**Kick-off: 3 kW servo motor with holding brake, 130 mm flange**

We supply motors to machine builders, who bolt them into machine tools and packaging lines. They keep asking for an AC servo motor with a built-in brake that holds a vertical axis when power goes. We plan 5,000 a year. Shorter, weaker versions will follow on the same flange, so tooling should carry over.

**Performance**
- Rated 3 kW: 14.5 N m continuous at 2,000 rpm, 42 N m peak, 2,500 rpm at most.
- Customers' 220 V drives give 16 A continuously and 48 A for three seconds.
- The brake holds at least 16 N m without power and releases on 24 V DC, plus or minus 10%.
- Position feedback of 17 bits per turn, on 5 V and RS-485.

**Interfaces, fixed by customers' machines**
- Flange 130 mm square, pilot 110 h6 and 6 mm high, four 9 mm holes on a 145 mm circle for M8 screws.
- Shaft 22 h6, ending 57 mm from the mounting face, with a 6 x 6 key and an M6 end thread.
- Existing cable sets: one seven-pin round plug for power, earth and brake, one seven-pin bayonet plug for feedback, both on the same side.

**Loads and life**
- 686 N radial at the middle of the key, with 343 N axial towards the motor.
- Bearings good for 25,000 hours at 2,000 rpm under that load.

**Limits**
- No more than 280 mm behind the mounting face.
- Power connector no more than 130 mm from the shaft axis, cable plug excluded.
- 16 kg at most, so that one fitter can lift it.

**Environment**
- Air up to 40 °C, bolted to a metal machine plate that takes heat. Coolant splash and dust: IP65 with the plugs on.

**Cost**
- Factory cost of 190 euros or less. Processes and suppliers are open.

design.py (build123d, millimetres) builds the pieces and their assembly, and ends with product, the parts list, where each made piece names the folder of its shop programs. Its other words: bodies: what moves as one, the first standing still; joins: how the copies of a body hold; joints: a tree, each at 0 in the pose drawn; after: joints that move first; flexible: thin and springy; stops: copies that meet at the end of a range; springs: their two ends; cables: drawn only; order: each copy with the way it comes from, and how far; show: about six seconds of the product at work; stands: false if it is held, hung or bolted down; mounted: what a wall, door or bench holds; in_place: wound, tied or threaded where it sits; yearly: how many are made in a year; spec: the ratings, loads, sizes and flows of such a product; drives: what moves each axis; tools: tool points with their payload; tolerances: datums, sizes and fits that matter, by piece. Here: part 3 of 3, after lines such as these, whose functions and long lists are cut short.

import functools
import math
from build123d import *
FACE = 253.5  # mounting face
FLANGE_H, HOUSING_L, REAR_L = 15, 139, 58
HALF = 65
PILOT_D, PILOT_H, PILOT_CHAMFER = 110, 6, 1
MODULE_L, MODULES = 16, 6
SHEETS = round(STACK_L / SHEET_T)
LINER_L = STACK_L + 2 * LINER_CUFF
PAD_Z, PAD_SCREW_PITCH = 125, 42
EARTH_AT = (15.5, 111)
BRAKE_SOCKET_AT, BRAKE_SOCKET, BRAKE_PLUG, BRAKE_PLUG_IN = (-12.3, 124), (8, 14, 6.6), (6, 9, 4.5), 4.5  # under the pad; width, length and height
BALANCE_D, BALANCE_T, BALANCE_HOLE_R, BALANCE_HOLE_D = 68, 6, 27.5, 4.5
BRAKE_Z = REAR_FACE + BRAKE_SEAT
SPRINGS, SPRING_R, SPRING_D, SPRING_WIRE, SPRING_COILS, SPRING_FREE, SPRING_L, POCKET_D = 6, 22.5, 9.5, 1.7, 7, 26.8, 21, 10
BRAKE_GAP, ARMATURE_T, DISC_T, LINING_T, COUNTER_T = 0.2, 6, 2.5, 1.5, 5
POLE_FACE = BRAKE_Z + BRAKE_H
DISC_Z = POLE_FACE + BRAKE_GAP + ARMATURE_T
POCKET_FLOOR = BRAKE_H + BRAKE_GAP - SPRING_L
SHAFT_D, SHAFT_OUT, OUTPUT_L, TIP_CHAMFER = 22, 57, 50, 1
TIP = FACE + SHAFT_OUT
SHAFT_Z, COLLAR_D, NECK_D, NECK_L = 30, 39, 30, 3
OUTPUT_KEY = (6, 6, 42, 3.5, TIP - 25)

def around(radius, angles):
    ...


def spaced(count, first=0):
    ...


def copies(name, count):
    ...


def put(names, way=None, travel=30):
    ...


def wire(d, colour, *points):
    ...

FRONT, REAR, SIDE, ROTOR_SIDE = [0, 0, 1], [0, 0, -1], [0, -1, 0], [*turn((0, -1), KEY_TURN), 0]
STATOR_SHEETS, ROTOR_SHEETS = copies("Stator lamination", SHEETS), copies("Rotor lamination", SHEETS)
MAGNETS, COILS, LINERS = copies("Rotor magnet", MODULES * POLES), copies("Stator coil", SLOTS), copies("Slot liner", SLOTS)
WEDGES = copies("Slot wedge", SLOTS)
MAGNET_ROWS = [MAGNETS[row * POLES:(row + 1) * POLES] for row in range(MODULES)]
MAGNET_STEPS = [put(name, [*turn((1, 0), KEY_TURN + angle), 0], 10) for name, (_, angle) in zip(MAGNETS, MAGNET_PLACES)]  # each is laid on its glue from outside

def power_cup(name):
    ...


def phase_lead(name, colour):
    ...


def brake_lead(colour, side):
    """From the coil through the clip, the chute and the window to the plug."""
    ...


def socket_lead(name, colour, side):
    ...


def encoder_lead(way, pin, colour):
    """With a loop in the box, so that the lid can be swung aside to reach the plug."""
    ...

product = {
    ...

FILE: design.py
    "joins": [
        # the laminations' varnish bonds them to a stack; the housing is shrunk on the stator, and the rotor's core and rings on the shaft
        *[[a, b, "glue"] for sheets in (STATOR_SHEETS, ROTOR_SHEETS) for a, b in zip(sheets, sheets[1:])],
        *[[sheet, "Housing-1", "press"] for sheet in STATOR_SHEETS],
        *[[sheet, "Shaft-1", "press"] for sheet in ROTOR_SHEETS],
        # the impregnating varnish bonds coils, liners, wedges and formers
        *[[name, "Coil former-1", "tie"] for name in COILS],
        *[[name, coil_name, "glue"] for name, coil_name in zip(LINERS, COILS)],
        *[[name, liner_name, "glue"] for name, liner_name in zip(WEDGES, LINERS)],
        ["Coil former-1", STATOR_SHEETS[-1], "glue"], ["Coil former-2", STATOR_SHEETS[0], "glue"],
        *[[name, "Winding board-1", "solder"] for name in COILS], ["Board cover-1", "Winding board-1", "glue"],
        *[[name, "Housing-1", "press"] for name in ("Stator pin-1", "Lead grommet-1")], ["Cover dowel-1", "Brake housing-1", "press"],
        # each magnet is bonded to all the laminations under it, and the band is wound round all magnets
        *[[name, ROTOR_SHEETS[int((row + 0.5) * SHEETS / MODULES)], "glue"] for row in range(MODULES) for name in MAGNET_ROWS[row]],
        ["Magnet band-1", MAGNETS[0], "tie"],
        *[[name, "Shaft-1", "press"] for name in (*copies("Balance ring", 2), "Output key-1", "Front bearing inner ring-1", "Rear bearing inner ring-1")],
        *[[f"{name} circlip-1", "Shaft-1", "snap"] for name in ("Front", "Hub", "Rear")],
        ["Lip seal-1", "Front flange-1", "press"],
        # the brake coil is potted in its groove
        ["Brake coil-1", "Brake bobbin-1", "tie"], ["Brake bobbin-1", "Brake body-1", "glue"],
        *[[name, "Friction disc-1", "glue"] for name in copies("Brake lining", 2)],
        ["Brake socket-1", "Housing-1", "glue"], ["Brake plug-1", "Brake socket-1", "press"], ["Encoder plug-1", "Encoder header-1", "press"],
        # retaining compound keeps the holder from unscrewing when the motor reverses
        ["Magnet holder-1", "Shaft-1", "glue"], ["Encoder magnet-1", "Magnet holder-1", "glue"], ["Encoder header-1", "Encoder board-1", "solder"],
        ["Dust cap-1", "Power receptacle-1", "press"], ["Rating label-1", "Housing-1", "glue"], ["Heat label-1", "Housing-1", "glue"], ["Brake label-1", "Brake housing-1", "glue"],
    ],
    "joints": [
        {"name": "shaft", "type": "hinge", "on": "frame", "moves": "rotor", "at": [0, 0, FACE], "axis": FRONT, "after": {"brake": BRAKE_GAP}},
        # the springs' 880 N hold 27 N m on new linings, and 16 N m down to a friction of 0.23
        # hot and at 21.6 V the coil's 560 ampere-turns pull with 1550 N, and still free the brake when wear has opened its gap to 0.39
        {"name": "brake", "type": "slide", "on": "frame", "moves": "armature", "at": [0, 0, DISC_Z], "axis": REAR, "range": [0, BRAKE_GAP]},
    ],
    "stops": [
        {"joint": "brake", "at": 0, "between": ["Brake armature-1", "Brake lining-1"]},
        {"joint": "brake", "at": BRAKE_GAP, "between": ["Brake armature-1", "Brake body-1"]},
    ],
    "springs": [{"copy": name, "from": ["frame", [x, y, BRAKE_Z + POCKET_FLOOR]], "to": ["armature", [x, y, POLE_FACE + BRAKE_GAP]]}
                for name, (x, y) in zip(copies("Brake spring", SPRINGS), around(SPRING_R, spaced(SPRINGS)))],
    "drives": [
        # with the magnets at 120 C: 0.94 N m/A, 14.5 N m within 16 A, and 42 N m within 48 A as the teeth saturate; 2500 rpm at most
        {"joint": "shaft", "by": ["Stator coil-1", "Rotor magnet-1"], "rated": 14.5, "peak": 42, "speed": 15000, "brake": True},
    ],
    "tools": [{"on": "Shaft-1", "at": [0, 0, TIP], "payload_kg": 35}],  # the axial shaft load of 343 N
    # Rails, all from the drive cabinet, which holds the breaker, the fuses and the overload trip, and whose stop button opens the mains contactor and the brake relay:
    #   220 V three-phase, 16 A (48 A for 3 s), from the drive's inverter: power receptacle U, V, W, 2.5 mm2, winding board, twelve coils in star
    #   protective earth: power receptacle, 2.5 mm2, earth lug on a bare spot of the housing; the castings and the pad meet it metal to metal
    #   24 V DC, 1 A, from the brake relay with its suppressor: power receptacle, 0.34 mm2, socket and plug under the pad, brake coil
    #   5 V DC, 0.1 A, and the RS-485 pair, from the drive's encoder port: encoder receptacle (1 shield, 4 data -, 5 ground, 6 data +, 7 supply), 0.14 mm2, plug, encoder board
    # The leads in the pad and the encoder's are 40 longer than drawn, so that receptacle and lid lift off; the brake's are 100 longer, and their slack lies in the pad
    "cables": [
        phase_lead("U", "red"), phase_lead("V", "black"), phase_lead("W", "white"),
        wire(3, "green", ((EARTH_AT[0], -HALF - 2.2, EARTH_AT[1] + 10.5), FRONT), ((8.5, -HALF - 5.5, PAD_Z + 8), (-0.8, -0.4, 0.4)), power_cup("earth")),
        brake_lead("brown", -0.75), brake_lead("blue", 0.75), socket_lead("brake +", "brown", -0.75), socket_lead("brake -", "blue", 0.75),
        encoder_lead(1, 4, "white"), encoder_lead(2, 5, "black"), encoder_lead(3, 7, "red"), encoder_lead(4, 6, "blue"), encoder_lead(5, 1, "grey"),
    ],
    "order": [
        {"group": "rotor", "steps": [
            put("Shaft-1"), put("Balance ring-1", REAR, 200), put("Core key-1", ROTOR_SIDE, 10),
            {"group": "rotor core", "steps": [put(ROTOR_SHEETS[0]), *[put(sheet, FRONT, 5) for sheet in ROTOR_SHEETS[1:]]]},
            # the bare core slides on at 160 C and finds its key; the second ring closes up to it; the magnets are magnetised once they are banded
            put("@rotor core", REAR, 200), put("Balance ring-2", REAR, 100), *MAGNET_STEPS, {"put": ["Magnet band-1"], "in_place": "wound"},
            put("Hub key-1", ROTOR_SIDE, 10), put("Brake hub-1", REAR, 80), put("Hub circlip-1", REAR, 60)]},
        # the motor is built round its rotor, whose shaft stands in the press's nest: the nest is the anvil of both bearings' fits
        put("@rotor"),
        {"group": "front end", "steps": [
            put("Front flange-1"), put(["Front bearing outer ring-1", "Front bearing inner ring-1"], REAR, 20),
            put("Bearing retainer-1", REAR, 10), put(copies("Retainer screw", 3), REAR, 15)]},
        # the rotor stands on its rear end, and the ram's sleeve bears on the inner ring through the seal's bore; then it is turned onto its output end
        put("@front end", FRONT, 90), put("Front circlip-1", FRONT, 70), put("Flange O-ring-1", REAR, 220),

        {"group": "housed stator", "steps": [
            put("Housing-1"), put("Stator pin-1", SIDE, 10),
            {"group": "stator", "steps": [
                put(STATOR_SHEETS[0]), *[put(sheet, FRONT, 5) for sheet in STATOR_SHEETS[1:]],
                put(LINERS, FRONT, LINER_L + 5), put("Coil former-1", FRONT, 10), put("Coil former-2", REAR, 10),
                {"put": COILS, "in_place": "wound"}, put(WEDGES, FRONT, LINER_L + 20), put("Winding board-1", REAR, 10)]},
            # the stack goes up to the shoulder whatever its length, and the shrink fit alone holds it
            put("@stator", REAR, HOUSING_L), put("Board cover-1", REAR, 15), put("Lead grommet-1", SIDE, 10)]},
        # the stator comes down on guides, so that the magnets don't pull it onto their band
        put("@housed stator", REAR, 230),
        put(copies("Front bolt", 4), FRONT, 30),
        {"group": "rear end", "steps": [
            put("Brake housing-1"), put("Cover dowel-1", REAR, 10), put("Wave spring-1", FRONT, 70), put("Bearing O-ring-1", FRONT, 60),
            put(["Rear bearing outer ring-1", "Rear bearing inner ring-1"], FRONT, 70),
            # the brake is closed on a square mandrel that centres its disc; its gap is gauged, and it is run in and tested, on the bench
            {"group": "brake", "steps": [
                put("Brake body-1"), {"group": "wound bobbin", "steps": [put("Brake bobbin-1"), {"put": ["Brake coil-1"], "in_place": "wound"}]}, put("@wound bobbin", FRONT, 25),
                put("Lead clip-1", SIDE, 10), put("Clip screw-1", SIDE, 10), put(copies("Brake spring", SPRINGS), FRONT, 25), put("Brake armature-1", FRONT, 10), put(copies("Brake spacer", 3), FRONT, 15),
                {"group": "lined disc", "steps": [put("Friction disc-1"), put("Brake lining-1", REAR, 10), put("Brake lining-2", FRONT, 25)]},
                put("@lined disc", FRONT, 15), put("Counterplate-1", FRONT, 25), put(copies("Counterplate screw", 3), FRONT, 40)]},
            put("@brake", FRONT, 55), put(copies("Brake screw", 3), FRONT, 70), put("Seam O-ring-1", FRONT, 20)]},
        # the brake's plug is fed through chute and window first, and 24 V on it frees the disc; the shaft is turned until its hub slips into the sleeve, and only then the bearing is pressed
        # the ram's sleeve bears on the inner ring through the carrier's bore, and the shaft's output end on the nest, so the press fit's force passes the balls of neither bearing
        put("@rear end", REAR, 90),
        put(copies("Rear bolt", 4), REAR, 80),
        put("Rear circlip-1", REAR, 10),
        # the lip seal goes in once the pressing is done, over a sleeve that covers the keyway
        put("Lip seal-1", FRONT, 70),
        {"group": "magnet", "steps": [put("Magnet holder-1"), put("Encoder magnet-1", REAR, 10)]},
        put("@magnet", REAR, 20),
        {"group": "encoder", "steps": [
            put("Encoder carrier-1"), {"group": "board", "steps": [put("Encoder board-1"), put("Encoder header-1", REAR, 10)]}, put("@board", REAR, 10), put(copies("Board screw", 3), REAR, 15)]},
        put("@encoder", REAR, 20), put("Magnetic screen-1", REAR, 25), put(copies("Carrier screw", 3), REAR, 30),
        put("Cover O-ring-1", REAR, 40), put("Encoder cover-1", REAR, 40), put(copies("Cover screw", 4), REAR, 45),
        # the receptacle is wired to its plug and screwed to the lid on the bench; the plug is pushed home through the open box
        put("Lid gasket-1", SIDE), put("Encoder plug-1", SIDE, 40),
        {"group": "lid", "steps": [put("Connector lid-1"), put("Socket gasket-1", SIDE), put("Encoder receptacle-1", SIDE), put(copies("Socket screw", 4), SIDE)]},
        put("@lid", SIDE), put(copies("Lid screw", 4), SIDE),
        put("Brake socket-1", SIDE), {"put": ["Brake plug-1"], "path": [[0, 0, -BRAKE_PLUG_IN - 1], [0, -30, 0]]},
        put("Earth lug-1", SIDE), put("Earth washer-1", SIDE), put("Earth screw-1", SIDE), put("Pad gasket-1", SIDE), put("Connector pad-1", SIDE), put("Pad gasket-2", SIDE),
        put("Power receptacle-1", SIDE), put(copies("Pad screw", 4), SIDE, 60), put("Dust cap-1", SIDE),
        put("Output key-1", ROTOR_SIDE, 10), put(["Rating label-1", "Heat label-1", "Brake label-1"], SIDE),
    ],
    "show": [
        {"move": {"brake": BRAKE_GAP}, "seconds": 0.4},
        {"move": {"shaft": 1080}, "seconds": 2.4},
        {"move": {"shaft": 270}, "seconds": 1.8},
        {"move": {"shaft": 360}, "seconds": 1},
        {"move": {"brake": 0}, "seconds": 0.4},
    ],
    "tolerances": {
        "Balance ring": {"features": [{"at": [0, 0, BALANCE_T / 2], "size": "H7"}]},
        # the pilot and the shaft's end fit the driven machine's H7 register and hub
        "Front flange": {"features": [{"at": [PILOT_D / 2, 0, PILOT_H / 2], "size": "h6"}]},
        "Shaft": {"features": [{"at": [SHAFT_D / 2, 0, OUTPUT_KEY[4] - SHAFT_Z], "size": "h6"}]},
    },
    "stands": False,
    "mounted": ["Front flange-1"],
    "spec": {
        "size": [2 * HALF, None, TIP],
        "grams": 12500,
        "volts": 220, "watts": 3000, "ip": 65,
        "mates": [["Front flange-1", "PCD 145"], ["Shaft-1", "M6"]],
        "loads": [{"on": "Shaft-1", "newtons": 686, "way": [1, 0, 0], "at": [0, 0, OUTPUT_KEY[4]]}, {"on": "Shaft-1", "newtons": 343, "way": REAR, "at": [0, 0, TIP]}, {"joint": "shaft", "newton_metres": 42}],
    },
}
